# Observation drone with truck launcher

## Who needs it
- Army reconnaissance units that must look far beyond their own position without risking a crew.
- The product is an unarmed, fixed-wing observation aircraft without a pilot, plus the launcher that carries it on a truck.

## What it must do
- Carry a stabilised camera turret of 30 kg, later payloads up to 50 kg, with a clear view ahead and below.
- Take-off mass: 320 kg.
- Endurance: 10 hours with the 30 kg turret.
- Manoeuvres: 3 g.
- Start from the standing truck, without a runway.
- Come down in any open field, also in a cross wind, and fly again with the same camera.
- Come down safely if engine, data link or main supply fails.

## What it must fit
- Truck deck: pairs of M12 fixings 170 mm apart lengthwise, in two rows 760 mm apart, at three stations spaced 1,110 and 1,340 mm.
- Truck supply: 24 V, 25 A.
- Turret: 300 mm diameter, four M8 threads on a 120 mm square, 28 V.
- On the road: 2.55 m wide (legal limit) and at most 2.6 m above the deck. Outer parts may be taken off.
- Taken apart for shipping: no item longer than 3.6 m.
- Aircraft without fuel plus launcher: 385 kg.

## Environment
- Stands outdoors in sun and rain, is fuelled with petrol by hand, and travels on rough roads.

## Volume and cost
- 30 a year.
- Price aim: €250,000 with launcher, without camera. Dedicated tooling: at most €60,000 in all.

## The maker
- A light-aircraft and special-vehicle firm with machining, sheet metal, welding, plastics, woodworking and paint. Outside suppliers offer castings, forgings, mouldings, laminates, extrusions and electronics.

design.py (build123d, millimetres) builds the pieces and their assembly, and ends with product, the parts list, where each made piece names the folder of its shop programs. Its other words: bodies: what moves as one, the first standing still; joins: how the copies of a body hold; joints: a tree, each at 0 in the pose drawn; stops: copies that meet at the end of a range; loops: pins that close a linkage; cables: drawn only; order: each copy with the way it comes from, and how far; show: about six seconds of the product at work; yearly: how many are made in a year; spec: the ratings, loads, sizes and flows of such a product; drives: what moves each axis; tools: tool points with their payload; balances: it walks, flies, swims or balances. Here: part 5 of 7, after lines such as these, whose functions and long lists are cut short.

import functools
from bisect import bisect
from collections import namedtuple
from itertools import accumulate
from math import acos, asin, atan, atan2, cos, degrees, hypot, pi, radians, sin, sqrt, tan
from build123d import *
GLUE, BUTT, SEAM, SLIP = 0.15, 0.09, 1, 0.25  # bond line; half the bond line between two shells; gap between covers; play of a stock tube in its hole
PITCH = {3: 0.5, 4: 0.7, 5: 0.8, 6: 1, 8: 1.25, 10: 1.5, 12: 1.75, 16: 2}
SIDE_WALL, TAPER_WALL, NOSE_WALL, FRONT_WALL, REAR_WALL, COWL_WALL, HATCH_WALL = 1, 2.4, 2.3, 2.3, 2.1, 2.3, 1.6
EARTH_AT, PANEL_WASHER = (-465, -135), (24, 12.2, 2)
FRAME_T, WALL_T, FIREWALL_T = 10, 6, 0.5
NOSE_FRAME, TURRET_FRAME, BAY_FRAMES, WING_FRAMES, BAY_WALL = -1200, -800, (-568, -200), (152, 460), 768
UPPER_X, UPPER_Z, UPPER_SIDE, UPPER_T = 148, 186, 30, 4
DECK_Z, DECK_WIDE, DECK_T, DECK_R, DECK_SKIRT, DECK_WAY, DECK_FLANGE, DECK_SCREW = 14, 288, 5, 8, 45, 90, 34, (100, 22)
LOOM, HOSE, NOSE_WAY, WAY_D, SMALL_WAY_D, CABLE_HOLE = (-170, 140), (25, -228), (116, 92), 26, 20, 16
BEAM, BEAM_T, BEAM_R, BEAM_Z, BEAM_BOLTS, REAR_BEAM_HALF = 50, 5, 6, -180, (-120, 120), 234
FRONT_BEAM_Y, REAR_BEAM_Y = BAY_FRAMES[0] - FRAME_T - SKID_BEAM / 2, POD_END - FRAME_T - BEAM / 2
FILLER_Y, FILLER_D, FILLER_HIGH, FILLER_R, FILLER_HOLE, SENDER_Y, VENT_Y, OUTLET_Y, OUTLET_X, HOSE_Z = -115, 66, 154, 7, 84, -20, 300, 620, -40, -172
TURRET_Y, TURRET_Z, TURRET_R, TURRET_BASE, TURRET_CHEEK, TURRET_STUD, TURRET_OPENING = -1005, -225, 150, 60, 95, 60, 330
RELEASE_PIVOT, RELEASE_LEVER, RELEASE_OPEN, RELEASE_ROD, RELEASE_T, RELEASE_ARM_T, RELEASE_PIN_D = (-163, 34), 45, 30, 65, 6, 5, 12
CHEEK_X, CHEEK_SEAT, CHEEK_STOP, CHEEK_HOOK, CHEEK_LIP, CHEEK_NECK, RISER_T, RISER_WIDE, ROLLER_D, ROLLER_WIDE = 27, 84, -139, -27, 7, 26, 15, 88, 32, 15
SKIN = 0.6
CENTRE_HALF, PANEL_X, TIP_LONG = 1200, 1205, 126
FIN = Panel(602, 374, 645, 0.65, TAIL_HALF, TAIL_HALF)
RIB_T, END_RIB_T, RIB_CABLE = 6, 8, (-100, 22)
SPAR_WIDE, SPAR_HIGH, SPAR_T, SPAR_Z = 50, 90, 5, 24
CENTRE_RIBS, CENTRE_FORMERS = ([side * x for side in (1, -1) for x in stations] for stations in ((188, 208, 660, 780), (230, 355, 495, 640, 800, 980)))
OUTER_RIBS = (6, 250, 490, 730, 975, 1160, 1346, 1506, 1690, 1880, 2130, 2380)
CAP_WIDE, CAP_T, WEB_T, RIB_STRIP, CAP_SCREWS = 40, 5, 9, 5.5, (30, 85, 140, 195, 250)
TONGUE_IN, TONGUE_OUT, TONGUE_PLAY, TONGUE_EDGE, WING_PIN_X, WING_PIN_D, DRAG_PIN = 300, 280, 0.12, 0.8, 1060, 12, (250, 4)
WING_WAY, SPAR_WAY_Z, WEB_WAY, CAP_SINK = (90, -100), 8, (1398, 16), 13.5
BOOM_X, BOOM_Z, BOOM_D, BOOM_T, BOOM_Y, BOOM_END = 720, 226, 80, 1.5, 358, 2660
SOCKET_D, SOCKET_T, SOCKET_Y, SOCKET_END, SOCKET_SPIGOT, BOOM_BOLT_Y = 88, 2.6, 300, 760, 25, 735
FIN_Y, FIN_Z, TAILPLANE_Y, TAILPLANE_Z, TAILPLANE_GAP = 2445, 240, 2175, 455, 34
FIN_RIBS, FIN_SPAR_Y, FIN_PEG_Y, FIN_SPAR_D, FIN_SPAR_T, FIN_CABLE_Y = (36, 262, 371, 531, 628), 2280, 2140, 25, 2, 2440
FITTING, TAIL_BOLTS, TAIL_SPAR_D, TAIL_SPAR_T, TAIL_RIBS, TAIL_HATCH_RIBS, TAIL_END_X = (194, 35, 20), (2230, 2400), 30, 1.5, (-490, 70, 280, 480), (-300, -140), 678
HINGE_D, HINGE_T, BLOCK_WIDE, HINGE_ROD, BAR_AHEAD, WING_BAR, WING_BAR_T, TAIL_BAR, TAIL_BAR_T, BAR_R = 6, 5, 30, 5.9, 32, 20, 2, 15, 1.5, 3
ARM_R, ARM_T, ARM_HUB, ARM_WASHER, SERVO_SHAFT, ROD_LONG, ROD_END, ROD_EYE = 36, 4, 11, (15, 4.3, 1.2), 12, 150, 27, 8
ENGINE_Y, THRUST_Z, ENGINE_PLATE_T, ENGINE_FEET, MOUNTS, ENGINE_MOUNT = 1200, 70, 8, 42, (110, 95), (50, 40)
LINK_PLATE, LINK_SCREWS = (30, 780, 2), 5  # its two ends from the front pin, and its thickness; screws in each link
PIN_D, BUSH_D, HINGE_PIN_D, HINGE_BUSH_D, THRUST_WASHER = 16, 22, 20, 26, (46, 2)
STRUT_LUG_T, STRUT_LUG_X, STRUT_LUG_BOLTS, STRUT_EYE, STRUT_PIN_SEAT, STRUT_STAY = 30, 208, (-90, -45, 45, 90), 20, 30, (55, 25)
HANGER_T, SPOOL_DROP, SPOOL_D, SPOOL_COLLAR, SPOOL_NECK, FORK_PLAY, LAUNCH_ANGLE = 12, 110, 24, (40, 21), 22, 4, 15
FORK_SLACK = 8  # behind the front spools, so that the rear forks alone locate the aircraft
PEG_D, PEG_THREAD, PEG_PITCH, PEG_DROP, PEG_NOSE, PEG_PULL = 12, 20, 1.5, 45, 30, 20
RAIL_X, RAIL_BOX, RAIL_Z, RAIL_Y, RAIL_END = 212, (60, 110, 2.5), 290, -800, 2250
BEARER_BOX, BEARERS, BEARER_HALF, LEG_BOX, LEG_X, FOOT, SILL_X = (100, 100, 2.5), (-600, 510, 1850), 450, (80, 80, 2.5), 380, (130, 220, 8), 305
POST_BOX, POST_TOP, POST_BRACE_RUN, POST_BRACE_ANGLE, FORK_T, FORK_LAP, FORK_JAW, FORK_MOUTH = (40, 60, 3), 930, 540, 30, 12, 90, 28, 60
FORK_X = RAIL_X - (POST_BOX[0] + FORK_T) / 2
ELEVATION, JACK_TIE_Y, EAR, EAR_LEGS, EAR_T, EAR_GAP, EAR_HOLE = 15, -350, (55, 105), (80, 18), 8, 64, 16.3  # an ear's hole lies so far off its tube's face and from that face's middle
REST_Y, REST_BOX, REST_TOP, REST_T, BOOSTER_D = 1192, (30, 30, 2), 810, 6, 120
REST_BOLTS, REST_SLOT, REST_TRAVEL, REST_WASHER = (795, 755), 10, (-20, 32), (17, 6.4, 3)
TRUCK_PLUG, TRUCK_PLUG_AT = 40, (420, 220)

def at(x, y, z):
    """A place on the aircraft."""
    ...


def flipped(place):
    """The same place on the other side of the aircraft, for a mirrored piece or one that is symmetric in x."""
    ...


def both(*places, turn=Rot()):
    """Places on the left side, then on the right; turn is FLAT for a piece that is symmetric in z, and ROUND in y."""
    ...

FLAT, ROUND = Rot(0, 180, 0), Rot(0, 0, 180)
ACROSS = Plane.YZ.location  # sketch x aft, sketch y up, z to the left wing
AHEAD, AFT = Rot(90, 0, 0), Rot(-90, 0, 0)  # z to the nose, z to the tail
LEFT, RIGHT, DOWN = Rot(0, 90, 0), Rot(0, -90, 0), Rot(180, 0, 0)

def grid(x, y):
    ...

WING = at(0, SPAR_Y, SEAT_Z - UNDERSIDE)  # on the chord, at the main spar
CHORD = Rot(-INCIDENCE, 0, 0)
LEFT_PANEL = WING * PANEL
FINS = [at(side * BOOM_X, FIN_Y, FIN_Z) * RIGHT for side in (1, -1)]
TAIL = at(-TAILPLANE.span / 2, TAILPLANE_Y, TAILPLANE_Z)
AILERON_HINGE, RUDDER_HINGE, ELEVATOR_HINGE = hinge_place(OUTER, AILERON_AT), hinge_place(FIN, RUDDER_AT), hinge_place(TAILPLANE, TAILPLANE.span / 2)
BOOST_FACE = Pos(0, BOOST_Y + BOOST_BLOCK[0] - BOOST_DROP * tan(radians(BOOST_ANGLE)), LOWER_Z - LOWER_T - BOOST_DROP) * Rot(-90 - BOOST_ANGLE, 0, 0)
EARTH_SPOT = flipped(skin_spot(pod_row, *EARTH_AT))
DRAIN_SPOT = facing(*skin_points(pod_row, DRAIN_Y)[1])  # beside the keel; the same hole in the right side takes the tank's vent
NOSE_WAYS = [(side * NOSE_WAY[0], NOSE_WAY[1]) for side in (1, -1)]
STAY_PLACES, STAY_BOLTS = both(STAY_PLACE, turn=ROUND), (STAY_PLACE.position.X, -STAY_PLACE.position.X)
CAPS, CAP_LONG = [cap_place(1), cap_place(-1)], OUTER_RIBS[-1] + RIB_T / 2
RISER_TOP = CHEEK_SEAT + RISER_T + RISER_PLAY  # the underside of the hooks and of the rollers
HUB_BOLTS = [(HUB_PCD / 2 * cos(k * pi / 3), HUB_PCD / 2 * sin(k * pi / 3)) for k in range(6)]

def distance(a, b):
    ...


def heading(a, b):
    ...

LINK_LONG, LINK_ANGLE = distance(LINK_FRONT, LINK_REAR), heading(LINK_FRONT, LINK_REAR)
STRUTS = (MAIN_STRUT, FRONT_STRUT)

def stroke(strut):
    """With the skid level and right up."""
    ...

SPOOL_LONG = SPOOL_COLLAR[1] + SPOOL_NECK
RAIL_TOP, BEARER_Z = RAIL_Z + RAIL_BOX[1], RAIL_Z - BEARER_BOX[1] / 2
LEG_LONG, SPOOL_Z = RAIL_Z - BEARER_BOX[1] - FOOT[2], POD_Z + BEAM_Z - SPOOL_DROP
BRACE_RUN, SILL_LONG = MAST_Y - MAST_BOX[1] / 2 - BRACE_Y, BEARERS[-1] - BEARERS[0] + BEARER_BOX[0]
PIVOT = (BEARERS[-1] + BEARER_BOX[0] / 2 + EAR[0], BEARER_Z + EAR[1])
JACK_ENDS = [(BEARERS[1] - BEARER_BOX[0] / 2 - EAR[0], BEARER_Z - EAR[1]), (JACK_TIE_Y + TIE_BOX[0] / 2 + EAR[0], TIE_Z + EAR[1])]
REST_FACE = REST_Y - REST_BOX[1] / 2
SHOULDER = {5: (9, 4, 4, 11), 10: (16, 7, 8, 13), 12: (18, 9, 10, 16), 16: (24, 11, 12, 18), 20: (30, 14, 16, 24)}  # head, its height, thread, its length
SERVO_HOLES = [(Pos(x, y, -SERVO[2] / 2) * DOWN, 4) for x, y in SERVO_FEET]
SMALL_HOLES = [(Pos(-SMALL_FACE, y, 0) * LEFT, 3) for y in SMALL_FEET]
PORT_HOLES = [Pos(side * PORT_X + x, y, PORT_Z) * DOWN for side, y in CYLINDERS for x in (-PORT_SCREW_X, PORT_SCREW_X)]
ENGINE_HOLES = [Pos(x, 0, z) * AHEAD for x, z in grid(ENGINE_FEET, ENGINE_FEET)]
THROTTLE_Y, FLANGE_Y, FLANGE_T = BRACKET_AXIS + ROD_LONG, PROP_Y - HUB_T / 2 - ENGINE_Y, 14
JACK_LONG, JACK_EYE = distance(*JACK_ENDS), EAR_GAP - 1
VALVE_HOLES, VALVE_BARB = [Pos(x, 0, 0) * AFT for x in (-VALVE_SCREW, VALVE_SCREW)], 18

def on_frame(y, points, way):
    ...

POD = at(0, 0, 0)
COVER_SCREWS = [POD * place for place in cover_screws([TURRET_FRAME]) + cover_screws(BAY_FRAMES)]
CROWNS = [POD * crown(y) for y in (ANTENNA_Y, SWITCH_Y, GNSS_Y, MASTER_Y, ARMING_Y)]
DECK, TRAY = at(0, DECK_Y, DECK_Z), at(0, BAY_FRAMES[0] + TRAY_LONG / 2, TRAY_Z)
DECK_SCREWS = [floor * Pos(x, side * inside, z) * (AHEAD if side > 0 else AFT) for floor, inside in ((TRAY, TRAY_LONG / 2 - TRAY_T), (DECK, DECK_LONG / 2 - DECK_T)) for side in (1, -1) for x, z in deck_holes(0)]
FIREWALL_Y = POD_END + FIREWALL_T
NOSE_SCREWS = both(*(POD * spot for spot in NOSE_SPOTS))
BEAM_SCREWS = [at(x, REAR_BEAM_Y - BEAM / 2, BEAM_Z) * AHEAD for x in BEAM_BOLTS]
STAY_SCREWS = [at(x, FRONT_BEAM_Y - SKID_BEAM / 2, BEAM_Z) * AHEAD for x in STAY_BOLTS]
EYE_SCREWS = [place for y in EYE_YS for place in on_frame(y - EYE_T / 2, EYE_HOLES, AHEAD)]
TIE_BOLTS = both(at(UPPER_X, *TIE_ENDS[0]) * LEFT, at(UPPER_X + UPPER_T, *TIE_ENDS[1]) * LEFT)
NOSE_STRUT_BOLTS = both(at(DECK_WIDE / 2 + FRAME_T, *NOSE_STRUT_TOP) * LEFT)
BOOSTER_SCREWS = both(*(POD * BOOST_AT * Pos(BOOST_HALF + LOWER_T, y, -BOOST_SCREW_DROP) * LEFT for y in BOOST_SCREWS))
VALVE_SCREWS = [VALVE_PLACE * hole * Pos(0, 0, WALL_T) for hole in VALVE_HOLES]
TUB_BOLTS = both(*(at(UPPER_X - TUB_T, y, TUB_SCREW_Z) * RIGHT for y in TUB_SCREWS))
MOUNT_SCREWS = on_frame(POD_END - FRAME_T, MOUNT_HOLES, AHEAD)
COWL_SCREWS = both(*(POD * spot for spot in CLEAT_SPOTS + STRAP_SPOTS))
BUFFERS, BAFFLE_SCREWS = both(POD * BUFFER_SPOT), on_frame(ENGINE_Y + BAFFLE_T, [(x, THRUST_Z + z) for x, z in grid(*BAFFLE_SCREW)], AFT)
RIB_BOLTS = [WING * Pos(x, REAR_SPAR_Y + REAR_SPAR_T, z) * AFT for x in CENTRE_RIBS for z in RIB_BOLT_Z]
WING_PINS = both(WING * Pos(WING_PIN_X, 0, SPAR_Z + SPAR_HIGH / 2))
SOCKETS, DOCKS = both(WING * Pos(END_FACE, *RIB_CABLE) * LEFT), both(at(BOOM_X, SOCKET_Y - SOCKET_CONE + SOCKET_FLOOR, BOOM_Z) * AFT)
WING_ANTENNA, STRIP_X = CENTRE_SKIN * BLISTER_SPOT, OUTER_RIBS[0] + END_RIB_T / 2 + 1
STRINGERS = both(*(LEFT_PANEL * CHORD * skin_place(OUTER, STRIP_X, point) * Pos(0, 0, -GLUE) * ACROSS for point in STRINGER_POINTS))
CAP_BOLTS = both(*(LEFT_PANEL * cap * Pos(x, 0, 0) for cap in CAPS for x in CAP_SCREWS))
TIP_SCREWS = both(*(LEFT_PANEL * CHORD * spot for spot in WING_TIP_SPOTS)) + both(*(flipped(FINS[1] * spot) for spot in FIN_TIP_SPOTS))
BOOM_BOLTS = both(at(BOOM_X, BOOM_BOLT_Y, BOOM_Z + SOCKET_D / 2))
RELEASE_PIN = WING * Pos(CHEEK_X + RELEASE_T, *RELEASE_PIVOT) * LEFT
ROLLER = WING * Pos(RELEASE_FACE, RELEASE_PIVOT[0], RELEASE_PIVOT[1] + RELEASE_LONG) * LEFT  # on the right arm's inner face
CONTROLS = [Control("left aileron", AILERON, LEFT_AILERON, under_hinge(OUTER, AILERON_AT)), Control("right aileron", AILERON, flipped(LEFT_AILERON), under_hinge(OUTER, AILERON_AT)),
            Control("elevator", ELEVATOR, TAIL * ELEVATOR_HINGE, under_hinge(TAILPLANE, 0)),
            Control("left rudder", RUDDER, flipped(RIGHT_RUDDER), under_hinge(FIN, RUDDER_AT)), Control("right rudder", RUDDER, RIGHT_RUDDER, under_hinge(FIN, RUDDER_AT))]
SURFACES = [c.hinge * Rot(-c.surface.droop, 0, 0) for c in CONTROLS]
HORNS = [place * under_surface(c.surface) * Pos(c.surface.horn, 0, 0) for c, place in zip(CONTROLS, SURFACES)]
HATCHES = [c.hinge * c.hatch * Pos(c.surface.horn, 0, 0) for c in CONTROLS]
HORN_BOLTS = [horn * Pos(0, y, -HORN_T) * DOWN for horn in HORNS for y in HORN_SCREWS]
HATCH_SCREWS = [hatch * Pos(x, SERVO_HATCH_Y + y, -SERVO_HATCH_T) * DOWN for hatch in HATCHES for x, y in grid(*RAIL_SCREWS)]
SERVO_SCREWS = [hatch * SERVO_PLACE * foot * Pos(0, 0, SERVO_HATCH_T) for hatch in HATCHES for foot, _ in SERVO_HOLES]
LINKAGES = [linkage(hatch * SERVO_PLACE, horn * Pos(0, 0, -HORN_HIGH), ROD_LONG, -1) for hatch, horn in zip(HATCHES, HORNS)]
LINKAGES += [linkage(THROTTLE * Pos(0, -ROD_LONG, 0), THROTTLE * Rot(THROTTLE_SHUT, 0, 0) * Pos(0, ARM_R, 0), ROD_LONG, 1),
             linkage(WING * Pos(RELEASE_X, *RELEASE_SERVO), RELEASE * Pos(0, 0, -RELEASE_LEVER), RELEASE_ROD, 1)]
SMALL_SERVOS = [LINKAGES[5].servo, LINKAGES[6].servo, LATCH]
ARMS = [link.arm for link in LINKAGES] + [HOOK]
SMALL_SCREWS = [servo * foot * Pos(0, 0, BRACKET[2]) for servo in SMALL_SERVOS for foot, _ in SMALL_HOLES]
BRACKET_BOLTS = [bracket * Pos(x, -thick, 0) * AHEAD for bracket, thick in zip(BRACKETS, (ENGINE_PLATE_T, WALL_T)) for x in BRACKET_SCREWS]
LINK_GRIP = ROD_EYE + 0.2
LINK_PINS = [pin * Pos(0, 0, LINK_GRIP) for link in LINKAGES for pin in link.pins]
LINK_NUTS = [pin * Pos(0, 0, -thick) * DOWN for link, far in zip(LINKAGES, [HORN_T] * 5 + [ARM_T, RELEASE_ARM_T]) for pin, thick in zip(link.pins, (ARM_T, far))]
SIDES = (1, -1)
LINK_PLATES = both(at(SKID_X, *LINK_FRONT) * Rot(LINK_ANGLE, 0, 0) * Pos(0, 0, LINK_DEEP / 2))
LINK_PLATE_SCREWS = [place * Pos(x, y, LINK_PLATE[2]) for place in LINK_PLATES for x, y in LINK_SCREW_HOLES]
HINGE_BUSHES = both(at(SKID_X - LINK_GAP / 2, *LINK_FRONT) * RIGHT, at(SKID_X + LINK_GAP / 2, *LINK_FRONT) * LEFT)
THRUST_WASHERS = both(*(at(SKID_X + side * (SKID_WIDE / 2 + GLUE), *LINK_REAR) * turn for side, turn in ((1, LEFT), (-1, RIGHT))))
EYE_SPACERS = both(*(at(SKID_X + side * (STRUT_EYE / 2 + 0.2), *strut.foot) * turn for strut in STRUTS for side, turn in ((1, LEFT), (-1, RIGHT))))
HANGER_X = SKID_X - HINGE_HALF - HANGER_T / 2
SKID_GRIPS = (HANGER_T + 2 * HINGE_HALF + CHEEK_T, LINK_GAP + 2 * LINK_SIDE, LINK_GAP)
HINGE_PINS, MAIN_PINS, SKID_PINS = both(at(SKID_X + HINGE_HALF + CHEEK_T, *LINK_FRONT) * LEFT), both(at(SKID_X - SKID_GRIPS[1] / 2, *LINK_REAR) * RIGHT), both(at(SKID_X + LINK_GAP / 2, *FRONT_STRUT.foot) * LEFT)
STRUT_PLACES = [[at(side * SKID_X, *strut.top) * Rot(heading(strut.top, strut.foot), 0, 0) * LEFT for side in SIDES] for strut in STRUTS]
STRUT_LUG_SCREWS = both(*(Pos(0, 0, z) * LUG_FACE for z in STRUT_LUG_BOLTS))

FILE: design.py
SPOOLS = both(*(at(HANGER_X - HANGER_T / 2, y, BEAM_Z - SPOOL_DROP) * RIGHT for y in (FRONT_BEAM_Y, REAR_BEAM_Y)))
SPOOL_BOLTS = [place * Pos(0, 0, SPOOL_LONG) for place in SPOOLS]

LAUNCH = Rot(-LAUNCH_ANGLE, 0, 0)  # the forks' slots run along its y axis
SEATS = [(Pos(0, y, SPOOL_Z) * LAUNCH * Pos(0, slack, 0)).position for y, slack in ((FRONT_BEAM_Y, FORK_SLACK), (REAR_BEAM_Y, 0))]
POSTS = [(side * RAIL_X, seat.Y) for seat in SEATS for side in SIDES]
FORKS = [Pos(side * FORK_X, seat.Y, seat.Z) * ACROSS for seat in SEATS for side in SIDES]
POST_BRACES = [Pos(side * RAIL_X, seat.Y, RAIL_TOP) * turn * Pos(0, -POST_BOX[1] / 2 - POST_BRACE_RUN, 0) * Rot(POST_BRACE_ANGLE - 90, 0, 0) for seat, turn in zip(SEATS, (ROUND, Rot())) for side in SIDES]
PEGS = both(Pos(FORK_X - FORK_T / 2, REAR_BEAM_Y, SPOOL_Z - PEG_DROP) * RIGHT)
LEGS = [(side * LEG_X, y) for y in BEARERS for side in SIDES]
REST_WASHERS = [Pos(0, REST_FACE - REST_T, z) * AHEAD for z in REST_BOLTS]
TRUCK_PLUG_PLACE = Pos(*TRUCK_PLUG_AT, TRUCK_PLUG / 2) * ACROSS
CLEVISES = [*(Pos(side * RAIL_X, *PIVOT) for side in SIDES), Pos(0, *JACK_ENDS[0]) * DOWN, Pos(0, *JACK_ENDS[1])]
EARS = [clevis * Pos(side * (EAR_GAP + EAR_T) / 2, -EAR[0], -EAR[1]) * ACROSS for clevis in CLEVISES for side in SIDES]
CRADLE_GRIP, JACK = EAR_GAP + 2 * EAR_T, Pos(0, *JACK_ENDS[0]) * Rot(heading(*JACK_ENDS), 0, 0) * LEFT
CRADLE_PINS = [Pos(clevis.position) * turn * Pos(0, 0, CRADLE_GRIP / 2) for clevis, turn in zip(CLEVISES, (LEFT, RIGHT, LEFT, LEFT))]


def behind(places, distance):
    """The far end of what each screw passes through, for its washer or nut."""
    return [place * Pos(0, 0, -distance) * DOWN for place in places]


NOSE_NUTS = behind(NOSE_SCREWS, NOSE_WALL + TAPER_WALL + GLUE + 0.1)
HINGE_WASHERS, SKID_WASHERS = behind(HINGE_PINS, SKID_GRIPS[0]), behind(MAIN_PINS, SKID_GRIPS[1]) + behind(SKID_PINS, SKID_GRIPS[2])
CRADLE_WASHERS, PIN_WASHERS = behind(CRADLE_PINS, CRADLE_GRIP), behind(WING_PINS, SPAR_HIGH)
DECK_NUTS = [place * Pos(0, 0, -grip) * DOWN for place, grip in zip(TIE_BOLTS, [UPPER_X - DECK_WIDE / 2 + wall for wall in (DECK_T, UPPER_T)] * 2)] + behind(NOSE_STRUT_BOLTS, FRAME_T + DECK_T)
PANEL_WASHERS = behind(CROWNS[:2], REAR_WALL) + behind(CROWNS[2:3], FRONT_WALL) + behind([WING_ANTENNA], SKIN) + behind(CROWNS[4:], REAR_WALL)
PANEL_NUTS = [place * Pos(0, 0, PANEL_WASHER[2]) for place in PANEL_WASHERS]
BUFFER_NUTS, EARTH_NUTS = behind(BUFFERS, COWL_WALL + 0.1), behind([POD * EARTH_SPOT], SIDE_WALL + 0.3)
PIN_NUTS = behind(WING_PINS, SPAR_HIGH + 2) + behind([RELEASE_PIN], 2 * (CHEEK_X + RELEASE_T))
LOCK_NUTS, ROLLER_NUTS = behind(BOOM_BOLTS, SOCKET_D), behind([ROLLER], RELEASE_ARM_T)
GROMMETS = [DECK * Pos(0, DECK_WAY, DECK_T), *on_frame(NOSE_FRAME, NOSE_WAYS, AFT), *(at(LOOM[0], y, LOOM[1]) * AFT for y in (*BAY_FRAMES, *WING_FRAMES, FIREWALL_Y))]
VENT_END = flipped(POD * DRAIN_SPOT)
SMALL_GROMMETS = [*on_frame(FIREWALL_Y, [HOSE], AFT), WING * Pos(WING_WAY[0], -SPAR_WIDE / 2, SPAR_WAY_Z) * AHEAD, *both(at(BOOM_X, FIN_CABLE_Y, BOOM_Z + BOOM_D / 2)),
                  at(-TAIL_END_X - END_RIB_T / 2, FIN_CABLE_Y, TAILPLANE_Z) * RIGHT, VENT_END]


def copies(shape, places):
    return [place * shape for place in places]


# ---------------------------------------------------------------- words for the product's lists

X, Y, Z = [1, 0, 0], [0, 1, 0], [0, 0, 1]
FORE, BELOW, INBOARD = [0, -1, 0], [0, 0, -1], [-1, 0, 0]
HANDS = ("left", "right")


def xyz(point):
    return [round(v, 5) for v in (point.position if isinstance(point, Location) else point)]


def way(place, x, y, z):
    """A direction of a place, in the product's frame."""
    return xyz((place * Pos(x, y, z)).position - place.position)


def nth(name, k=0, each=1):
    """The copies of a piece that belong to the k-th of several like groups."""
    return [f"{name}-{k * each + i + 1}" for i in range(each)]


def every(name, count):
    return nth(name, 0, count)


def put(names, direction=None, travel=None):
    return {"put": names, **({"from": direction, "travel": travel} if direction else {})}


def led(names, *path):
    return {"put": names, "path": list(path)}


def fitted(name, places, travel, k=0, each=None):
    """Steps for screws, nuts and pins, which come along their own axes."""
    batches, each = {}, each or len(places)
    for copy, place in zip(nth(name, k, each), places[k * each:]):
        batches.setdefault(tuple(way(place, 0, 0, 1)), []).append(copy)
    return [put(names, list(direction), travel) for direction, names in batches.items()]


def group(name, steps, direction, travel):
    return [{"group": name, "steps": steps}, put(["@" + name], direction, travel)]


def members(steps):
    return [name for step in steps for name in (members(step["steps"]) if "group" in step else step["put"]) if name[0] != "@"]


def joined(how, firsts, seconds):
    return [[a, b, how] for a in firsts for b in seconds]


def paired(how, firsts, seconds):
    return [[a, b, how] for a, b in zip(firsts, seconds)]


# ---------------------------------------------------------------- pieces

def made(material, finish, names):
    return {name: {"folder": name.lower().replace(" ", "_"), "material": material, "finish": finish} for name in names.split(", ")}


def unit(name, grams, finish, material="aluminium 6061-T6", threads=()):
    return {"bought": name, "grams": grams, "finish": finish, "material": material, **({"threads": list(threads)} if threads else {})}


def thread(male, d, start, end, place=Pos(), pitch=None):
    return {"male": male, "d": d, "pitch": pitch or PITCH[d], "from": xyz(place * Pos(0, 0, start)), "to": xyz(place * Pos(0, 0, end))}


def shoulder(d, grip):
    size, long = SHOULDER[d][2:]
    return unit(f"shoulder screw 12.9, {d} x {grip:.0f}, M{size} x {long}", round((d * d * (grip + 2 * long)) * 0.0062), "zinc steel", "alloy steel 42CrMo4", [thread(True, size, -grip, -grip - long)])


GREY, GREEN, DARK, ALU, STEEL, BLACK = "#c4cacf paint", "#2b3529 paint", "#23262a paint", "aluminium", "stainless steel", "black plastic"
ENGINE_UNIT = "two-stroke petrol engine, four opposed cylinders, 548 cc, 37 kW at 6500 rpm, with 28 V 1.2 kW generator"
TURRET_UNIT = "two-axis camera turret 300 mm with direct-drive motors, encoders and slip ring, 28 V 150 W"
SERVO_UNIT, SMALL_UNIT = "brushless servo actuator 28 V 2.5 A, 7.5 N m, stall 24 N m, 240 deg/s, hexagon shaft 10, RS-485, IP67", "brushless servo actuator 28 V 0.8 A, 2 N m, stall 6 N m, 160 deg/s, hexagon shaft 10, RS-485, IP67"
STRUT_UNITS = [f"oil and gas spring shock strut, {distance(strut.top, strut.foot):.0f} long, {stroke(strut):.0f} stroke, {force} kN" for strut, force in zip(STRUTS, (25, 4))]
JACK_UNIT = f"self-locking electric linear actuator 24 V 20 A, 10 kN, 15 mm/s, {JACK_LONG:.0f} long, 320 stroke, with end switches"
PEG_UNIT = f"indexing plunger with spring and rest position, M{PEG_THREAD} x {PEG_PITCH}, pin {PEG_D}, stroke {PEG_PULL}"

WING_RIBS, FIN_RIB_NAMES = [f"Wing rib {letter}" for letter in "ABCDEFGHIJK"], [f"Fin rib {letter}" for letter in "ABCDE"]
STANDARD = {
    "ISO4762 M3x12": "Small servo screw", "ISO4762 M4x10": "Case screw", "ISO4762 M4x12": "Recovery screw", "ISO4762 M5x12": "Cleat screw", "ISO4762 M5x14": "Bracket screw", "ISO4762 M5x35": "Battery screw",
    "ISO4762 M6x12": "Deck screw", "ISO4762 M6x16": "Eye screw, Exhaust screw", "ISO4762 M6x20": "Booster screw, Rib bolt", "ISO4762 M6x40": "Striker bolt", "ISO4762 M6x50": "Rest bolt", "ISO4762 M6x55": "Trim screw", "ISO4762 M6x90": "Fin bolt",
    "ISO4762 M8x20": "Tie bolt", "ISO4762 M8x25": "Engine bolt", "ISO4762 M8x30": "Rear lug bolt, Nose strut bolt", "ISO4762 M8x45": "Turret screw",
    "ISO4762 M8x65": "Tail bolt", "ISO4762 M8x75": "Front lug bolt", "ISO4762 M8x90": "Propeller bolt", "ISO4762 M8x100": "Boom bolt",
    "ISO4762 M10x30": "Standoff bolt", "ISO4762 M10x40": "Strut lug bolt", "ISO4762 M10x55": "Spool bolt", "ISO4762 M10x60": "Beam bolt", "ISO4762 M10x80": "Rear wing bolt", "ISO4762 M10x110": "Front wing bolt",
    "ISO4762 M12x35": "Rear stay bolt", "ISO4762 M12x55": "Roller screw", "ISO4762 M12x70": "Front stay bolt", "ISO4762 M12x130": "Skid beam bolt",
    "ISO7380 M3x8": "Board screw, Docking screw", "ISO7380 M4x6": "Tub screw", "ISO7380 M4x8": "Cowl screw, Servo screw, Hatch screw, Baffle screw", "ISO7380 M4x10": "Nose screw, Arm screw", "ISO7380 M4x12": "Cover screw",
    "ISO7380 M4x14": "Valve screw", "ISO7380 M5x8": "Link screw",
    "ISO10642 M6x16": "Cap screw", "TAPPING 4.2x13": "Horn screw, Tip screw", "ISO10511 M4": "Link nut, Recovery nut", "ISO7040 M6": "Striker nut, Buffer nut, Fin nut, Rest nut", "ISO7040 M8": "Lock nut, Deck nut",
    "ISO7040 M10": "Mount nut, Pin nut", "ISO7040 M12": "Skid nut, Cradle nut, Roller nut", "ISO7040 M16": "Hinge nut",
    "ISO4035 M4": "Jam nut", "ISO4035 M10": "Pitot nut, Earth nut", "ISO4035 M12": "Panel nut", "ISO7089 M10": "Pin washer", "ISO7089 M12": "Skid washer, Cradle washer", "ISO7089 M16": "Hinge washer",
    "ISO2338 4x10": "Nose dowel", "ISO2338 4x40": "Hatch pin", "ROD M4x30": "Release rod", "STANDOFF M3x12": "Standoff", "BALL 20": "Booster ball",
}
PIECES = {
    **made("PC", GREY, "Nose side left, Nose side right, Nose, Front cover, Parachute hatch"),
    **made("PET", GREY, "Rear cover"),
    **made("aluminium 5052-H32", GREY, "Pod side left, Pod side right, Centre upper skin, Centre lower skin, Upper skin left, Lower skin left, Upper skin right, Lower skin right, Fin inner skin left, Fin outer skin left, "
                                       "Fin inner skin right, Fin outer skin right, Tailplane upper skin, Tailplane lower skin, Aileron, Elevator, Rudder"),
    **made("PPSU", "#c4cacf plastic", "Cowl left, Cowl right"),  # grey sheet that stands the exhausts' heat
    **made("PA12", GREY, "Root fairing, Wing tip left, Wing tip right, Fin tip, Boom plug, Hatch leaf"),
    **made("PA12", "grey plastic", "Striker block, Aileron block, Aileron horn block, Tail block, Tail horn block, Fin saddle"),
    **made("plywood", "plywood", ", ".join(["Tank wall, Tank post, Bay wall, Spar web, Centre former, Tailplane rib, Tailplane hatch rib", *WING_RIBS, *FIN_RIB_NAMES])),
    **made("spruce", "spruce", "Stringer, Nose rod, Aileron cove, Elevator cove, Rudder cove"),
    **made("aluminium 6061-T6", ALU, "Nose frame, Turret frame, Upper longeron left, Upper longeron right, Lower longeron, Cowl cleat, Cowl strap, Engine standoff, Engine plate, "
                                     "Crush plate, End rib, Front lug, Rear lug, Short pivot spacer, Long pivot spacer, Beam sleeve, Bolt sleeve, Socket nose, Boom nose, Root rib, "
                                     "Aileron spar, Fin spar, Fin peg, Fin fitting, Rudder spar, Tailplane end rib, Tailplane spar, Elevator spar, Tail spacer, Aileron hinge, Tail hinge, Hatch rail, Servo bracket, "
                                     "Nose tie, Nose strut, Boom ring, Eye spacer"),
    **made("aluminium 6061-T6", GREY, "Boom socket, Boom collar, Skid, Keel strip"),
    **made("aluminium 6061-T6", DARK, "Lifting eye, Link plate"),
    **made("aluminium 7075-T6", ALU, "Bay frame, Wing frame, Engine frame, Main spar, Rear spar, Centre rib, Wing tongue, Spar cap, Release cheek, Release arm, Riser plate, Strut stay, Beam stay, "
                                     "Stay sleeve, Booster block, Servo arm, Latch hook"),
    **made("aluminium 7075-T6", GREY, "Boom, Strut lug, Booster head, Booster pin"),
    **made("aluminium 7075-T6", DARK, "Skid beam, Rear beam, Skid link, Link cheek, Front hanger, Rear hanger"),
    **made("aluminium 5052-H32", ALU, "Turret deck, Avionics tray, Parachute tub, Baffle"),
    **made("aluminium 5052-H32", GREY, "Horn, Servo hatch"),
    **made("stainless steel 304", STEEL, "Firewall, Exhaust flange, Exhaust header, Muffler, Muffler end, Tailpipe, Drag pin, Aileron rod, Rudder rod, Elevator rod, Pushrod, Skid shoe, Launch spool, Guide spool"),
    **made("mild steel S235", GREEN, "Cradle foot, Cradle leg, Cradle bearer, Cradle rail, Cradle tie, Cradle post, Cradle fork, Cradle mast, Mast plate, Cradle yard, Cradle brace, Cradle hook, Guard post, Guard rail, Guard bow, "
                                     "Guard panel, Cradle sill, Cradle ear, Post brace, Rest post, Booster rest"),
    **made("phosphor bronze", "bronze", "Link bush, Hinge bush, Strut bush, Thrust washer"),
    **made("silicone", "black rubber", "Front seal, Rear seal, Deck seal"),  # bonded on with high-temperature silicone
    **made("foam", "black rubber", "Tank pad"),
    **made("HDPE", "white plastic", "Tank"),
    **made("beech", "walnut", "Propeller"),
    **made("FR4", "green plastic", "Power board, Flight board"),
    **{name: {"bought": size} for size, names in STANDARD.items() for name in names.split(", ")},
    "Engine": unit(ENGINE_UNIT, 18500, ALU, threads=[thread(False, 8, 0, -20, p) for p in ENGINE_HOLES] + [thread(False, 6, 0, -14, p) for p in PORT_HOLES]),
    "Crankshaft": unit(ENGINE_UNIT, 1900, "steel", "alloy steel 42CrMo4", [thread(False, 8, 0, -FLANGE_T, Pos(x, y)) for x, y in HUB_BOLTS]),
    "Throttle lever": unit(ENGINE_UNIT, 40, "zinc steel", "mild steel S235"),
    "Engine mount": unit("rubber vibration mount 50 x 40, two studs M10", 190, "black rubber", "mild steel S235", [thread(True, 10, 0, -20), thread(True, 10, ENGINE_MOUNT[1], ENGINE_MOUNT[1] + 22)]),
    "Ignition unit": unit("capacitor ignition unit for four cylinders, with inputs for crank pickup, head temperature and kill, 28 V 1.5 A", 900, BLACK),
    "Fuel pump": unit("fuel pump with filter and shut-off valve, 28 V 1 A", 450, ALU),
    "Fuel valve": unit("normally closed solenoid fuel valve with FKM seat, for 8 hose, 28 V 0.3 A", 220, "brass", "brass C360", [thread(False, 4, 0, -10, p) for p in VALVE_HOLES]),
    "Filler cap": unit("sealed expanding fuel cap with NBR plug, for a 40 neck", 90, BLACK, "PA6"),
    "Level sender": unit("capacitive fuel level sender with barb and NBR seal, 5 V", 150, ALU),
    "Tank outlet": unit("barbed tank fitting with NBR seal and weighted pick-up, for 8 hose", 20, "brass", "brass C360"),
    "Tank vent": unit("barbed tank vent with NBR seal and roll-over valve, for 6 hose", 25, "brass", "brass C360"),
    "Filler grommet": unit(f"NBR grommet for a {FILLER_D} neck in a {FILLER_HOLE} hole", 20, "black rubber", "rubber NBR"),
    "Earth socket": unit("aircraft earthing socket with M10 base", 40, STEEL, "stainless steel 304", [thread(True, 10, 0, -14)]),
    "Turret base": unit(TURRET_UNIT, 8000, GREY, threads=[thread(False, 8, 0, -16, Pos(x, y)) for x, y in grid(TURRET_STUD, TURRET_STUD)]),
    "Turret yoke": unit(TURRET_UNIT, 7000, DARK),
    "Turret ball": unit(TURRET_UNIT, 15000, DARK),
    "Turret window": unit(TURRET_UNIT, 120, "#101820 plastic", "glass"),
    "Turret mount": unit("half of a fail-safe centre-bolt vibration mount 40 x 14, with steel sleeve and washer, for M8", 45, "black rubber", "mild steel S235"),
    "Hatch buffer": unit("parabolic rubber buffer 40 x 39, stud M6", 45, "black rubber", "rubber EPDM", [thread(True, 6, 0, -12)]),
    "Payload interface": unit("camera interface and video encoder, 28 V 25 W", 1500, BLACK),
    "Radio": unit("data link radio, 28 V 110 W", 4500, BLACK),
    "Rectifier": unit("generator rectifier and charge regulator, 28 V 1.2 kW", 2000, ALU),
    "Battery": unit("sealed aircraft battery 24 V 17 Ah with main fuse", 14000, BLACK, "PP"),
    "Antenna": unit("rod antenna with M12 base", 220, GREY, "PA6-GF30", [thread(True, 12, 0, -12)]),
    "Satellite antenna": unit("satellite navigation antenna with M12 base, 3.3 V", 90, GREY, "PA6-GF30", [thread(True, 12, 0, -12)]),
    "Stop switch": unit("sealed latching push switch M12, 28 V 5 A", 25, BLACK, "stainless steel 304", [thread(True, 12, 0, -14)]),
    "Arming switch": unit("sealed key switch M12, SAFE and ARMED, two poles, 28 V 5 A", 35, STEEL, "stainless steel 304", [thread(True, 12, 0, -14)]),
    "Master switch": unit("sealed latching battery switch M22 with two M6 studs, 28 V 100 A", 180, BLACK, "PA6-GF30", [thread(True, 22, 9, -REAR_WALL - 0.7, pitch=1)]),
    "Master nut": unit("panel nut M22 x 1", 10, "nickel", "brass C360", [thread(False, 22, 0, 5, pitch=1)]),
    "Recovery unit": unit("parachute recovery unit with its own receiver, watchdog and 24 V reserve cell, arming input, two servo outputs and ignition kill, 28 V 2 A", 450, BLACK),
    "Wing antenna": unit("low dome antenna with M12 base", 120, GREY, "PA6-GF30", [thread(True, 12, 0, -12)]),
    "Riser ring": unit("forged swivel load ring M12, breaking load 40 kN", 260, "zinc steel", "alloy steel 42CrMo4", [thread(True, 12, 0, -RISER_T)]),
    "Release roller": unit("yoke track roller NATR12, 12 x 32 x 15, static rating 9.7 kN", 66, "steel", "bearing steel 100Cr6"),
    "Pitot": unit("pitot-static probe with M10 base and two hose tails", 60, STEEL, "stainless steel 304", [thread(True, 10, 0, -14)]),
    "Tip light": unit("LED position light 28 V 3 W", 45, "#d0203a plastic", "PC"),
    "Parachute": unit("packed recovery parachute for 320 kg, with spring pilot chute", 16000, "#d8d2b8 fabric", "fabric"),
    "Servo": unit(SERVO_UNIT, 490, BLACK, threads=[thread(False, d, 0, -9, p) for p, d in SERVO_HOLES]),
    "Servo output": unit(SERVO_UNIT, 9, "steel", "alloy steel 42CrMo4", [thread(False, 4, ARM_T / 2 - 0.2, ARM_T / 2 - 11)]),
    "Small servo": unit(SMALL_UNIT, 140, BLACK, threads=[thread(False, d, 0, -9, p) for p, d in SMALL_HOLES]),
    "Small servo output": unit(SMALL_UNIT, 15, "steel", "alloy steel 42CrMo4", [thread(False, 4, ARM_T / 2 - 0.2, ARM_T / 2 - 11)]),
    "Panel washer": unit("NBR backing washer 12.2 x 24 x 2", 1, "black rubber", "rubber NBR"),
    "Arm washer": unit("wide washer 4.3 x 15 x 1.2", 2, STEEL, "stainless steel 304"),
    "Trim washer": unit("self-aligning washer pair 6.4 x 17 x 5, captive, 4 degrees each way", 7, STEEL, "stainless steel 304"),
    "Rest washer": unit("thick washer DIN 7349, 6.4 x 17 x 3", 5, STEEL, "stainless steel 304"),
    "Rod end": unit("rod end, bore 5, female M4", 12, "zinc steel", "steel C45", [thread(False, 4, 0, -16, Pos(0, ROD_END, 0) * AFT)]),
    "Anchor nut": unit("bonded floating anchor nut M10", 28, STEEL, "stainless steel 304", [thread(False, 10, 0, 12)]),
    "Nose nut": unit("knurled press-in nut M4 for plastics", 2, "brass", "brass C360", [thread(False, 4, -2.2, 4)]),
    "Grommet": unit(f"push-in silicone grommet for a {WAY_D} hole", 3, "black rubber", "silicone"),
    "Small grommet": unit(f"push-in silicone grommet for a {SMALL_WAY_D} hole", 2, "black rubber", "silicone"),
    "Tube cap": unit(f"push-in cap for {FIN_SPAR_D} x {FIN_SPAR_T} tube", 4, "grey plastic", "PA6"),
    "Socket": unit("keyed circular socket, 7 poles, 10 A", 18, "nickel", "brass C360", [thread(True, 16, 0, -8, pitch=1.5), thread(True, 14, 3, 13, pitch=1)]),
    "Plug": unit("keyed circular plug, 7 poles, 10 A", 28, "nickel", "brass C360", [thread(False, 14, 3, 13.2, pitch=1)]),
    "Docking socket": unit("keyed blind-mate socket with two-hole flange, 7 poles, 10 A", 22, "nickel", "brass C360"),
    "Docking plug": unit("keyed floating blind-mate plug with two-hole flange, 7 poles, 10 A", 32, "nickel", "brass C360"),
    "Strut cylinder": unit(STRUT_UNITS[0], 1900, GREY),
    "Strut rod": unit(STRUT_UNITS[0], 1150, GREY, "steel C45"),
    "Front strut cylinder": unit(STRUT_UNITS[1], 600, GREY),
    "Front strut rod": unit(STRUT_UNITS[1], 300, GREY, "steel C45"),
    "Jack case": unit(JACK_UNIT, 7000, GREEN),
    "Jack ram": unit(JACK_UNIT, 2500, STEEL, "stainless steel 304"),
    "Truck plug": unit("keyed power plug for the truck's 24 V supply, 25 A", 150, BLACK, "PA6-GF30"),
    "Peg body": unit(PEG_UNIT, 110, STEEL, "stainless steel 304", [thread(True, PEG_THREAD, 0, -PEG_NOSE, pitch=PEG_PITCH)]),
    "Cradle peg": unit(PEG_UNIT, 90, STEEL, "stainless steel 420"),
    "Link pin": shoulder(5, LINK_GRIP), "Release pin": shoulder(RELEASE_PIN_D, 2 * (CHEEK_X + RELEASE_T)), "Wing pin": shoulder(WING_PIN_D, SPAR_HIGH), "Strut pin": shoulder(PIN_D, STRUT_EYE + STRUT_PIN_SEAT),
    "Hinge pin": shoulder(HINGE_PIN_D, SKID_GRIPS[0]), **{name: shoulder(PIN_D, grip) for name, grip in zip(("Main pin", "Skid pin", "Cradle pin"), (*SKID_GRIPS[1:], CRADLE_GRIP))},
}

# ---------------------------------------------------------------- order of assembly

SKINS = every("Aileron", 2) + every("Elevator", 1) + every("Rudder", 2)
BLOCKS = [["Aileron block-1", "Aileron horn block-1", "Aileron block-2"], ["Aileron block-3", "Aileron horn block-2", "Aileron block-4"], ["Tail block-1", "Tail horn block-1", "Tail block-2", "Tail block-3"],
          ["Tail block-4", "Tail horn block-2", "Tail block-5"], ["Tail block-6", "Tail horn block-3", "Tail block-7"]]
HINGES = [nth("Aileron hinge", 0, 3), nth("Aileron hinge", 1, 3), every("Tail hinge", 4), every("Tail hinge", 7)[4:], every("Tail hinge", 10)[7:]]
BARS = every("Aileron spar", 2) + every("Elevator spar", 1) + every("Rudder spar", 2)
RODS = every("Aileron rod", 2) + every("Elevator rod", 1) + every("Rudder rod", 2)
HATCH_SKINS = ["Lower skin left-1", "Lower skin right-1", "Tailplane lower skin-1", "Fin inner skin left-1", "Fin inner skin right-1"]
PLAIN_SKINS = ["Upper skin left-1", "Upper skin right-1", "Tailplane upper skin-1", "Fin outer skin left-1", "Fin outer skin right-1"]
PUSHRODS = every("Pushrod", 6) + ["Release rod-1"]
COVES = [nth("Aileron cove", 0, 2), nth("Aileron cove", 1, 2), every("Elevator cove", 3), nth("Rudder cove", 0, 2), nth("Rudder cove", 1, 2)]
LINK_NAMES = [c.name for c in CONTROLS] + ["throttle", "release"]


def pinned(k):
    return [*fitted("Link pin", LINK_PINS, 22, k, 1), *fitted("Link nut", LINK_NUTS, 10, k, 1)]


def pushrod_steps(k):
    """The pushrod, pinned at its far end."""
    link = LINKAGES[k]
    rod = [put([PUSHRODS[k]]), *(put([name], way(end, 0, -1, 0), 20) for kind in ("Jam nut", "Rod end") for name, end in zip(nth(kind, k, 2), link.ends))]
    return [*group(LINK_NAMES[k] + " pushrod", rod, way(link.servo, 1, 0, 0), 30), *pinned(2 * k + 1)]


def arm_steps(k):
    return [put(nth("Servo arm", k) if k < 7 else ["Latch hook-1"], way(ARMS[k], 0, 0, 1), 10), *(put(nth(name, k), way(ARMS[k], 0, 0, 1), 12) for name in ("Arm washer", "Arm screw"))]


def surface_steps(k):
    """Hinge brackets on the spar and the strips between them, both skins, and the control surface."""
    c, place, up = CONTROLS[k], SURFACES[k], CHORD_FRAMES[k]
    blocks = sorted(zip(c.surface.hinges, BLOCKS[k]), key=lambda pair: abs(pair[0]))
    surface = [put([SKINS[k]]), *(put([name], way(place, 1 if x >= 0 else -1, 0, 0), c.surface.long / 2 - abs(x) + BLOCK_WIDE) for x, name in blocks),
               put(nth("Horn", k), way(HORNS[k], 0, 0, -1), 20), *fitted("Horn screw", HORN_BOLTS, 20, k, 2)]
    skin = [put([HATCH_SKINS[k]]), put(nth("Hatch rail", k, 2), way(HATCHES[k], 0, 0, 1), 80)]
    return [put(HINGES[k], way(c.hinge, 0, 1, 0), 200), put(COVES[k], way(c.hinge, 0, 1, 0), 200), *group(c.name + " hatch skin", skin, way(up, 0, 0, -1), 200), put([PLAIN_SKINS[k]], way(up, 0, 0, 1), 200),
            *group(c.name, surface, way(place, 0, 1, 0), 200)]


def servo_steps(k):
    out = way(HATCHES[k], 0, 0, -1)
    servo = [put(nth("Servo", k) + nth("Servo output", k)), *arm_steps(k), put(nth("Servo hatch", k), out, 50), *fitted("Servo screw", SERVO_SCREWS, 12, k, 4)]
    return [*group(CONTROLS[k].name + " servo", servo, out, 80), *fitted("Hatch screw", HATCH_SCREWS, 20, k, 4), *pushrod_steps(k), *pinned(2 * k)]


def small_servo_steps(k):
    return [put(nth("Small servo", k) + nth("Small servo output", k), way(SMALL_SERVOS[k], -1, 0, 0), 30), *fitted("Small servo screw", SMALL_SCREWS, 14, k, 2), *arm_steps(5 + k)]


def outer_ribs(k):
    return nth("Root rib", k) + [f"{name}-{k + 1}" for name in WING_RIBS]


def fin_ribs(k):
    return [f"{name}-{k + 1}" for name in FIN_RIB_NAMES]


def panel_steps(k):
    side, panel = SIDES[k], both(LEFT_PANEL)[k]
    out = way(panel, side, 0, 0)
    tip = [put([f"Wing tip {HANDS[k]}-1"]), put(nth("Tip light", k), out, 30)]
    steps = [put(nth("Wing tongue", k)), put(nth("Spar cap", 2 * k), Z, 200), put(nth("Spar cap", 2 * k + 1), BELOW, 200), *fitted("Cap screw", CAP_BOLTS, 30, k, 2 * len(CAP_SCREWS)), put(nth("Spar web", k), Y, 50),
             *(put([rib], out, CAP_LONG - x + 20) for rib, x in zip(outer_ribs(k), OUTER_RIBS)), put([BARS[k]], way(CONTROLS[k].hinge, side, 0, 0), 2450), put(nth("Nose rod", k), way(CHORD_FRAMES[k], 0, -1, 0), 200),
             *(put([name], way(place, 0, 1, 0), 100) for name, place in zip(nth("Stringer", k, 2), STRINGERS[2 * k:])), *surface_steps(k),
             put([RODS[k]], way(CONTROLS[k].hinge, side, 0, 0), 1450), *group(HANDS[k] + " tip", tip, out, 40), *fitted("Tip screw", TIP_SCREWS, 20, k, 2), *servo_steps(k)]
    return group(HANDS[k] + " panel", steps, [side, 0, 0], TONGUE_IN + 30)


def fin_steps(k):
    ribs, axis = fin_ribs(k), way(FINS[k] * RUDDER_HINGE, 1, 0, 0)
    saddles, side = nth("Fin saddle", k, 2), SIDES[k]
    steps = [put(nth("Boom", k)), put(saddles[1:], Y, 560), put(saddles[:1], Y, 420), put(nth("Boom plug", k), Y, 30), put(nth("Boom collar", k), FORE, 440), put(nth("Boom ring", k), FORE, 420), put(nth("Boom nose", k), FORE, 20),
             put(nth("Nose dowel", 2 + k), Z, 20), put(nth("Docking socket", k), FORE, 20), put(nth("Docking screw", 2 + k, 2), FORE, 30), put(nth("Small grommet", 2 + k), Z, 20),
             put(nth("Fin spar", k) + nth("Fin peg", k), Z, 100), put(nth("Fin bolt", k, 2), [side, 0, 0], 110), put(nth("Fin nut", k, 2), [-side, 0, 0], 20), put(nth("Tube cap", k, 2), BELOW, 20), put(ribs[:1], Z, 620), put(nth("Fin fitting", k), Z, 450),
             *(put([rib], Z, FIN.span - x) for rib, x in zip(ribs[1:], FIN_RIBS[1:])), put([BARS[3 + k]], axis, 630), *surface_steps(3 + k), put([RODS[3 + k]], axis, 400), put(nth("Fin tip", k), Z, 30),
             *fitted("Tip screw", TIP_SCREWS, 20, 2 + k, 2), *servo_steps(3 + k)]
    return group(HANDS[k] + " fin", steps, [SIDES[k], 0, 0], 100)


def skid_fastener(i, k):
    """Washer and nut of a side's main pin or skid pin."""
    return nth("Skid washer", 2 * i + k) + nth("Skid nut", 2 * i + k)


def skid_steps(k):
    """Hangers and spools go on the beams. The leg is built aside and lifted in; its hinge pin is screwed into a nut that is held beside the pod."""
    side, inboard, up = [SIDES[k], 0, 0], [-SIDES[k], 0, 0], way(LINK_PLATES[k], 0, 0, 1)
    front = [put(nth("Front strut cylinder", k) + nth("Front strut rod", k)), put(nth("Strut bush", k), side, 80)]
    arm = [put(nth("Skid link", k, 2)), *fitted("Hinge bush", HINGE_BUSHES, 40, k, 2), put(nth("Link plate", k), up, 20), *fitted("Link screw", LINK_PLATE_SCREWS, 20, k, 2 * LINK_SCREWS)]
    leg = [put(nth("Skid", k)), put(nth("Skid shoe", k), BELOW, 80), *(led([name], way(place, 0, 0, -17), [0, 0, 200]) for name, place in zip(nth("Eye spacer", k, 4), EYE_SPACERS[4 * k:])),
           put(nth("Strut cylinder", k) + nth("Strut rod", k), way(STRUT_PLACES[0][k], 0, -1, 0), 100), *group(HANDS[k] + " front strut", front, way(STRUT_PLACES[1][k], 0, -1, 0), 200), put(nth("Link bush", k, 2), side, 90),
           *fitted("Thrust washer", THRUST_WASHERS, 20, k, 2), put(nth("Skid pin", k), side, 110), *(put([name], inboard, 20) for name in skid_fastener(1, k)),
           {"group": HANDS[k] + " arm", "steps": arm}, led([f"@{HANDS[k]} arm"], way(LINK_PLATES[k], 0, 0, 60), way(LINK_PLATES[k], 0, -LINK_LONG - 60, 0)),
           put(nth("Main pin", k), inboard, 170), *(put([name], side, 20) for name in skid_fastener(0, k))]
    return [put(nth("Front hanger", k) + nth("Rear hanger", k), side, 180), put(nth("Link cheek", k), side, 30), put(every(("Guide spool", "Launch spool")[k], 2), BELOW, 100), put(nth("Spool bolt", k, 2), inboard, 70),
            *(put(nth(name, k), BELOW, 150) for name in ("Hinge washer", "Hinge nut")), *group(HANDS[k] + " leg", leg, BELOW, 750), put(nth("Hinge pin", k), side, 200), put(nth("Strut pin", k), side, 80)]


def exhaust_steps(k):
    steps = [put(nth("Muffler", k)), put(nth("Exhaust header", k, 2), Z, 30), put(nth("Muffler end", 2 * k), FORE, 20), put(nth("Muffler end", 2 * k + 1), Y, 20), put(nth("Tailpipe", k), BELOW, 30), put(nth("Exhaust flange", k), Z, 20)]
    return group(HANDS[k] + " exhaust", steps, BELOW, 100)


def panel_nut_steps(k):
    return [*fitted("Panel washer", PANEL_WASHERS, 130, k, 1), *fitted("Panel nut", PANEL_NUTS, 130, k, 1)]


def buffer_steps(k):
    return [*fitted("Hatch buffer", BUFFERS, 20, k, 1), *fitted("Buffer nut", BUFFER_NUTS, 20, k, 1)]


CHORD_FRAMES = [*both(LEFT_PANEL * CHORD), TAIL, flipped(FINS[1]), FINS[1]]
LONGERONS = ["Upper longeron left-1", "Upper longeron right-1", *every("Lower longeron", 2)]
FRAMES = ["Turret frame-1", *every("Bay frame", 2), *every("Wing frame", 2), "Tank wall-1", "Bay wall-1", "Engine frame-1"]
POD_SIDES, NOSE_SIDES = ["Pod side left-1", "Pod side right-1"], ["Nose side left-1", "Nose side right-1"]
POD_STEPS = [
    put(["Bay frame-2"]), put(["Tank pad-1"], Y, 20), put(LONGERONS, Y, 700),
    *group("tank", [put(["Tank-1"]), put(["Filler cap-1"], Z, 30), put(["Level sender-1"], Z, 360)], Y, 1300),
    *group("strut frame", [put(["Wing frame-1"]), put(every("Strut lug", 2), FORE, 20), *fitted("Strut lug bolt", STRUT_LUG_SCREWS, 50), put(every("Strut stay", 2), Y, 20), put(every("Front stay bolt", 2), FORE, 80),
                           put(every("Tank pad", 4)[1:], Y, 250)], Y, 1000),
    *group("rear wing frame", [put(["Wing frame-2"]), put(["Tank pad-5"], Y, 40)], Y, 650), put(every("Rear stay bolt", 2), Y, 50),
    *group("tank wall", [put(["Tank wall-1"]), put(every("Tank pad", 9)[5:], FORE, 20)], Y, 450), put(every("Tank post", 2), Y, 400), put(["Tank outlet-1", "Tank vent-1"], Z, 200),
    *group("bay wall", [put(["Servo bracket-2"]), *small_servo_steps(2), put(["Bay wall-1"], Y, 20), *fitted("Bracket screw", BRACKET_BOLTS, 20, 1, 2),
                        put(["Fuel valve-1"], FORE, 20), *fitted("Valve screw", VALVE_SCREWS, 20)], Y, 420),
    *group("booster seat", [put(["Booster block-1"]), *(put(names, way(BOOST_FACE, 0, 0, 1), 70) for names in (["Booster ball-1"], ["Booster head-1"], ["Booster pin-1"], every("Trim washer", 4), every("Trim screw", 4)))], BELOW, 60),
    *fitted("Booster screw", BOOSTER_SCREWS, 30),
    put(["Parachute tub-1"], Y, 330), *fitted("Tub screw", TUB_BOLTS, 20),
    *group("engine frame", [put(["Engine frame-1"]), put(["Rear beam-1", *nth("Lifting eye", 1, 2)], FORE, 20), put(every("Beam sleeve", 2), FORE, 60), *fitted("Beam bolt", BEAM_SCREWS, 70), *fitted("Eye screw", EYE_SCREWS, 20, 1, 4)], Y, 80),
    *group("skid frame", [put(["Bay frame-1"]), put(every("Lifting eye", 2), FORE, 20), *fitted("Eye screw", EYE_SCREWS, 20, 0, 4)], FORE, 300),
    *(put(nth("Beam stay", k), way(AHEAD * place, 1, 0, 0), 40) for k, place in enumerate(STAY_PLACES)), put(["Skid beam-1"], FORE, 300), put(every("Stay sleeve", 2), FORE, 110), *fitted("Skid beam bolt", STAY_SCREWS, 140),
    *group("tray", [put(["Avionics tray-1"]), put(every("Standoff", 8), BELOW, 20), put(["Recovery unit-1"], Z, 20), put(every("Recovery screw", 2), Z, 60), put(every("Recovery nut", 2), BELOW, 20)], Z, 300), *fitted("Deck screw", DECK_SCREWS, 20, 0, 4),
    put(["Power board-1", "Flight board-1"], Z, 300), put(every("Board screw", 8), Z, 300), put(every("Nose strut", 2), FORE, 300),
    *group("turret frame", [put(["Turret frame-1"]), put(["Rectifier-1"], Y, 20), put(nth("Case screw", 2, 2), Y, 80)], FORE, 100), put(["Turret deck-1"], FORE, 30), put(["Nose frame-1"], FORE, 30), *fitted("Deck screw", DECK_SCREWS, 20, 1, 4),
    put(every("Nose tie", 2), Z, 250), *fitted("Tie bolt", TIE_BOLTS, 40), *fitted("Nose strut bolt", NOSE_STRUT_BOLTS, 40), *(step for k in range(6) for step in fitted("Deck nut", DECK_NUTS, 20, k, 1)), put(nth("Turret mount", 0, 4), Z, 20), put(nth("Turret mount", 1, 4), BELOW, 60),
    put(["Radio-1", "Payload interface-1"], FORE, 30), put(every("Case screw", 4), FORE, 100), put(["Grommet-1"], Z, 20), put(every("Grommet", 7)[1:], Y, 20),
    *(put(nth("Anchor nut", k, 2), [side, 0, 0], 150) for k, side in enumerate(SIDES)),
    put(["Firewall-1"], Y, 20), put(every("Engine standoff", 4) + every("Cowl cleat", 6) + ["Ignition unit-1", "Fuel pump-1", "Grommet-8", "Small grommet-1"], Y, 30), *fitted("Standoff bolt", MOUNT_SCREWS, 40),
    put(every("Cleat screw", 6) + every("Case screw", 10)[6:] + every("Engine mount", 4), Y, 90),
    put(POD_SIDES[:1], X, 420), *group("right side", [put(POD_SIDES[1:]), *fitted("Earth socket", [EARTH_SPOT], 20), *fitted("Earth nut", EARTH_NUTS, 20)], INBOARD, 420),
    *(step for k, side in enumerate(SIDES) for step in group(HANDS[k] + " nose side", [put(NOSE_SIDES[k:k + 1]), *fitted("Nose nut", NOSE_NUTS, 20, k, 2)], [side, 0, 0], 420)),
    put(["Keel strip-1", "Small grommet-6"], BELOW, 100),
]
ENGINE_STEPS = [
    put(["Engine-1", "Crankshaft-1", "Throttle lever-1"]), *exhaust_steps(0), *exhaust_steps(1), put(every("Exhaust screw", 8), BELOW, 120),
    {"group": "baffle", "steps": [put(["Baffle-1"]), put(["Engine plate-1", "Front seal-1"], FORE, 30), put(every("Baffle screw", 4), Y, 20), put(["Rear seal-1"], Y, 20), put(every("Deck seal", 2), Z, 150)]},
    led(["@baffle"], [0, -5, 0], [0, 0, 480]), put(every("Engine bolt", 4), FORE, 40),
    *group("throttle servo", [put(["Servo bracket-1"]), *small_servo_steps(0)], Z, 100), *fitted("Bracket screw", BRACKET_BOLTS, 20, 0, 2), *pushrod_steps(5), *pinned(10),
]
RELEASE_STEPS = [
    put(["Release cheek-2"]), *small_servo_steps(1), put(["Short pivot spacer-1"], X, 60),
    *group("release arm", [put(["Release arm-1"]), *pushrod_steps(6)], X, 60),
    *pinned(12), *(put([name], X, 60) for name in ("Long pivot spacer-1", "Release arm-2", "Short pivot spacer-2", "Release cheek-1")), put(["Release pin-1"], X, 100), put(["Pin nut-3"], INBOARD, 70),
]
INNER_RIBS = every("Centre rib", len(CENTRE_RIBS)) + every("Centre former", len(CENTRE_FORMERS))
RIBS_OUTWARD = sorted(zip(CENTRE_RIBS + CENTRE_FORMERS, INNER_RIBS), key=lambda pair: abs(pair[0]))
CENTRE_STEPS = [
    put(["Main spar-1"]), *group("release", RELEASE_STEPS, X, CENTRE_HALF + 100), put(every("Front lug", 2), FORE, 150), put(["Small grommet-2"], FORE, 20), put(every("Bolt sleeve", 4), Y, 60), put(every("Front lug bolt", 4), Y, 100),
    *(put([name], [1 if x > 0 else -1, 0, 0], CENTRE_HALF - abs(x) + 20) for x, name in RIBS_OUTWARD), put(["Nose rod-3"], way(CHORD, 0, -1, 0), 30),
    *group("rear spar", [put(["Rear spar-1"]), put(every("Rear lug", 2), Y, 20), put(every("Rear lug bolt", 4), FORE, 40)], BELOW, 150), *fitted("Rib bolt", RIB_BOLTS, 30),
    *(step for k, side in enumerate(SIDES) for step in group(HANDS[k] + " end rib", [put(nth("End rib", k)), put(nth("Drag pin", k) + nth("Socket", k), [side, 0, 0], 30)], [side, 0, 0], 30)),
    *(step for k in (0, 1) for step in group(HANDS[k] + " socket", [put(nth("Socket nose", k)), put(nth("Docking plug", k), Y, 20), put(nth("Docking screw", k, 2), Y, 30), put(nth("Boom socket", k), Y, 60), put(nth("Nose dowel", k), Z, 20)], Y, 500)),
    put(["Centre lower skin-1"], way(CHORD, 0, 0, -1), 150),
    *group("upper skin", [put(["Centre upper skin-1"]), *fitted("Wing antenna", [WING_ANTENNA], 20), *panel_nut_steps(3)], way(CHORD, 0, 0, 1), 150), put(["Root fairing-1"], FORE, 100),
]
TAIL_RIB_NAMES = every("Tailplane rib", len(TAIL_RIBS)) + every("Tailplane hatch rib", 2) + every("Tailplane end rib", 2)

TAIL_STEPS = [
    put(["Tailplane spar-1"]), put(TAIL_RIB_NAMES[:-1], X, 1200), put(["Tailplane end rib-2"], INBOARD, 30), put(["Small grommet-5"], INBOARD, 20), put([BARS[2]], X, 1400), *surface_steps(2), put([RODS[2]], X, 1450), *servo_steps(2),
    *(step for k, side in enumerate(SIDES) for step in (put(nth("Tail spacer", k, 2), [side, 0, 0], 50), *fin_steps(k), put(nth("Tail bolt", k, 2), [side, 0, 0], 100))),
]
RISER_TIP = 25
HATCH_STEPS = [put(["Striker block-1"]), put(["Striker bolt-1"], X, 50), put(["Striker nut-1"], INBOARD, 20), put(["Parachute hatch-1"], Z, 80), put(["Hatch leaf-1"], Z, 30)]
AIRCRAFT_STEPS = [
    *POD_STEPS, *group("engine", ENGINE_STEPS, Y, 60), *(put([name], Y, 25) for name in every("Mount nut", 4)),
    *group("left cowl", [put(["Cowl left-1"]), *buffer_steps(0), put(every("Cowl strap", 2), INBOARD, 40), *(step for k in (3, 4) for step in fitted("Cowl screw", COWL_SCREWS, 30, k, 1))], X, 300),
    *group("right cowl", [put(["Cowl right-1"]), *buffer_steps(1)], INBOARD, 300),
    *fitted("Cowl screw", COWL_SCREWS, 30, 0, 3), *fitted("Cowl screw", COWL_SCREWS, 30, 1, 5),
    put(["Propeller-1"], Y, 60), put(["Crush plate-1"], Y, 20), put(every("Propeller bolt", 6), Y, 100),
    put(["Turret base-1", "Turret yoke-1", "Turret ball-1", "Turret window-1"], BELOW, 350), put(every("Turret screw", 4), Z, 300),
    put(["Battery-1"], Z, 250), put(every("Battery screw", 4), Z, 250),
    put(["Parachute-1"], Z, 450), {"group": "hatch", "steps": HATCH_STEPS}, led(["@hatch"], [0, -12, 0], [0, 0, 120]), put(["Hatch pin-1"], X, 50), put(["Hatch pin-2"], INBOARD, 50),
    *group("centre wing", CENTRE_STEPS, Z, 150), put(every("Front wing bolt", 2) + every("Rear wing bolt", 2), Z, 200), *fitted("Plug", SOCKETS, 30),
    {**put(["Riser plate-1"], way(Rot(-RISER_TIP, 0, 0), 0, -1, 0), 60), "turn": {"at": xyz(WING * Pos(0, CHEEK_HOOK - CHEEK_LIP, RISER_TOP)), "axis": INBOARD, "angle": RISER_TIP}},
    put(["Riser ring-1"], Z, 40), *(put([name], Z, 40) for name in every("Release roller", 2)), put(["Roller screw-1"], X, 70), put(["Roller nut-1"], INBOARD, 20),
    *group("tail", TAIL_STEPS, Y, 1400), put(every("Boom bolt", 2), Z, 120), put(every("Lock nut", 2), BELOW, 30),
    *panel_steps(0), *panel_steps(1), put(every("Wing pin", 2), Z, 130), put(every("Pin washer", 2), BELOW, 30), put(every("Pin nut", 2), BELOW, 30),
    *skid_steps(0), *skid_steps(1),
    *group("front cover", [put(["Front cover-1"]), put(["Satellite antenna-1"], way(CROWNS[2], 0, 0, 1), 30), *panel_nut_steps(2)], Z, 150),
    *group("rear cover", [put(["Rear cover-1"]), put(["Antenna-1", "Stop switch-1", "Arming switch-1", "Filler grommet-1"], Z, 50), *(step for k in (0, 1, 4) for step in panel_nut_steps(k)),
                          put(["Master switch-1"], BELOW, 140), put(["Master nut-1"], Z, 30)], Z, 150),
    *fitted("Cover screw", COVER_SCREWS, 40),
    *group("nose", [put(["Nose-1"]), put(["Pitot-1"], FORE, 30), put(["Pitot nut-1"], Y, 250)], FORE, 120), *fitted("Nose screw", NOSE_SCREWS, 30),
]
RAMP_STEPS = [
    put(every("Cradle rail", 2)), put(every("Cradle tie", 3) + every("Cradle post", 4) + every("Guard post", 4), Z, 150), put(nth("Cradle ear", 3, 2), Y, 100), put(every("Post brace", 4) + every("Guard panel", 2), Z, 600),
    put(every("Cradle fork", 4) + every("Guard rail", 2) + every("Cradle mast", 2) + ["Rest post-1"], Z, 800), put(["Cradle yard-1"], Z, 100), put(["Mast plate-1"], Z, 250), put(every("Cradle brace", 2), FORE, 60),
    put(every("Cradle hook", 2) + every("Guard bow", 2), Z, 400), put(["Booster rest-1"], FORE, 20), put(every("Rest washer", 2), FORE, 20), put(every("Rest bolt", 2), FORE, 60), put(every("Rest nut", 2), Y, 20),
]
CRADLE_STEPS = [
    put(every("Cradle foot", 6)), put(every("Cradle leg", 6), Z, 50), put(every("Cradle bearer", 3), Z, 50), put(every("Cradle sill", 2), Y, SILL_LONG + 50), put(every("Cradle ear", 4), Y, 100), put(nth("Cradle ear", 2, 2), FORE, 100),
    *group("ramp", RAMP_STEPS, Z, 200), put(["Jack case-1", "Jack ram-1"], Z, 1400), put(["Truck plug-1"], X, 100),
    *fitted("Cradle pin", CRADLE_PINS, 110), *fitted("Cradle washer", CRADLE_WASHERS, 20), *fitted("Cradle nut", CRADLE_WASHERS, 20),
]
ORDER = [*CRADLE_STEPS, {"group": "aircraft", "steps": AIRCRAFT_STEPS}, led(["@aircraft"], way(LAUNCH, 0, -100, 0), [0, 0, 900]),
         *(put(nth("Peg body", k) + nth("Cradle peg", k), way(peg, 0, 0, 1), PEG_NOSE + PEG_PULL + 10) for k, peg in enumerate(PEGS))]
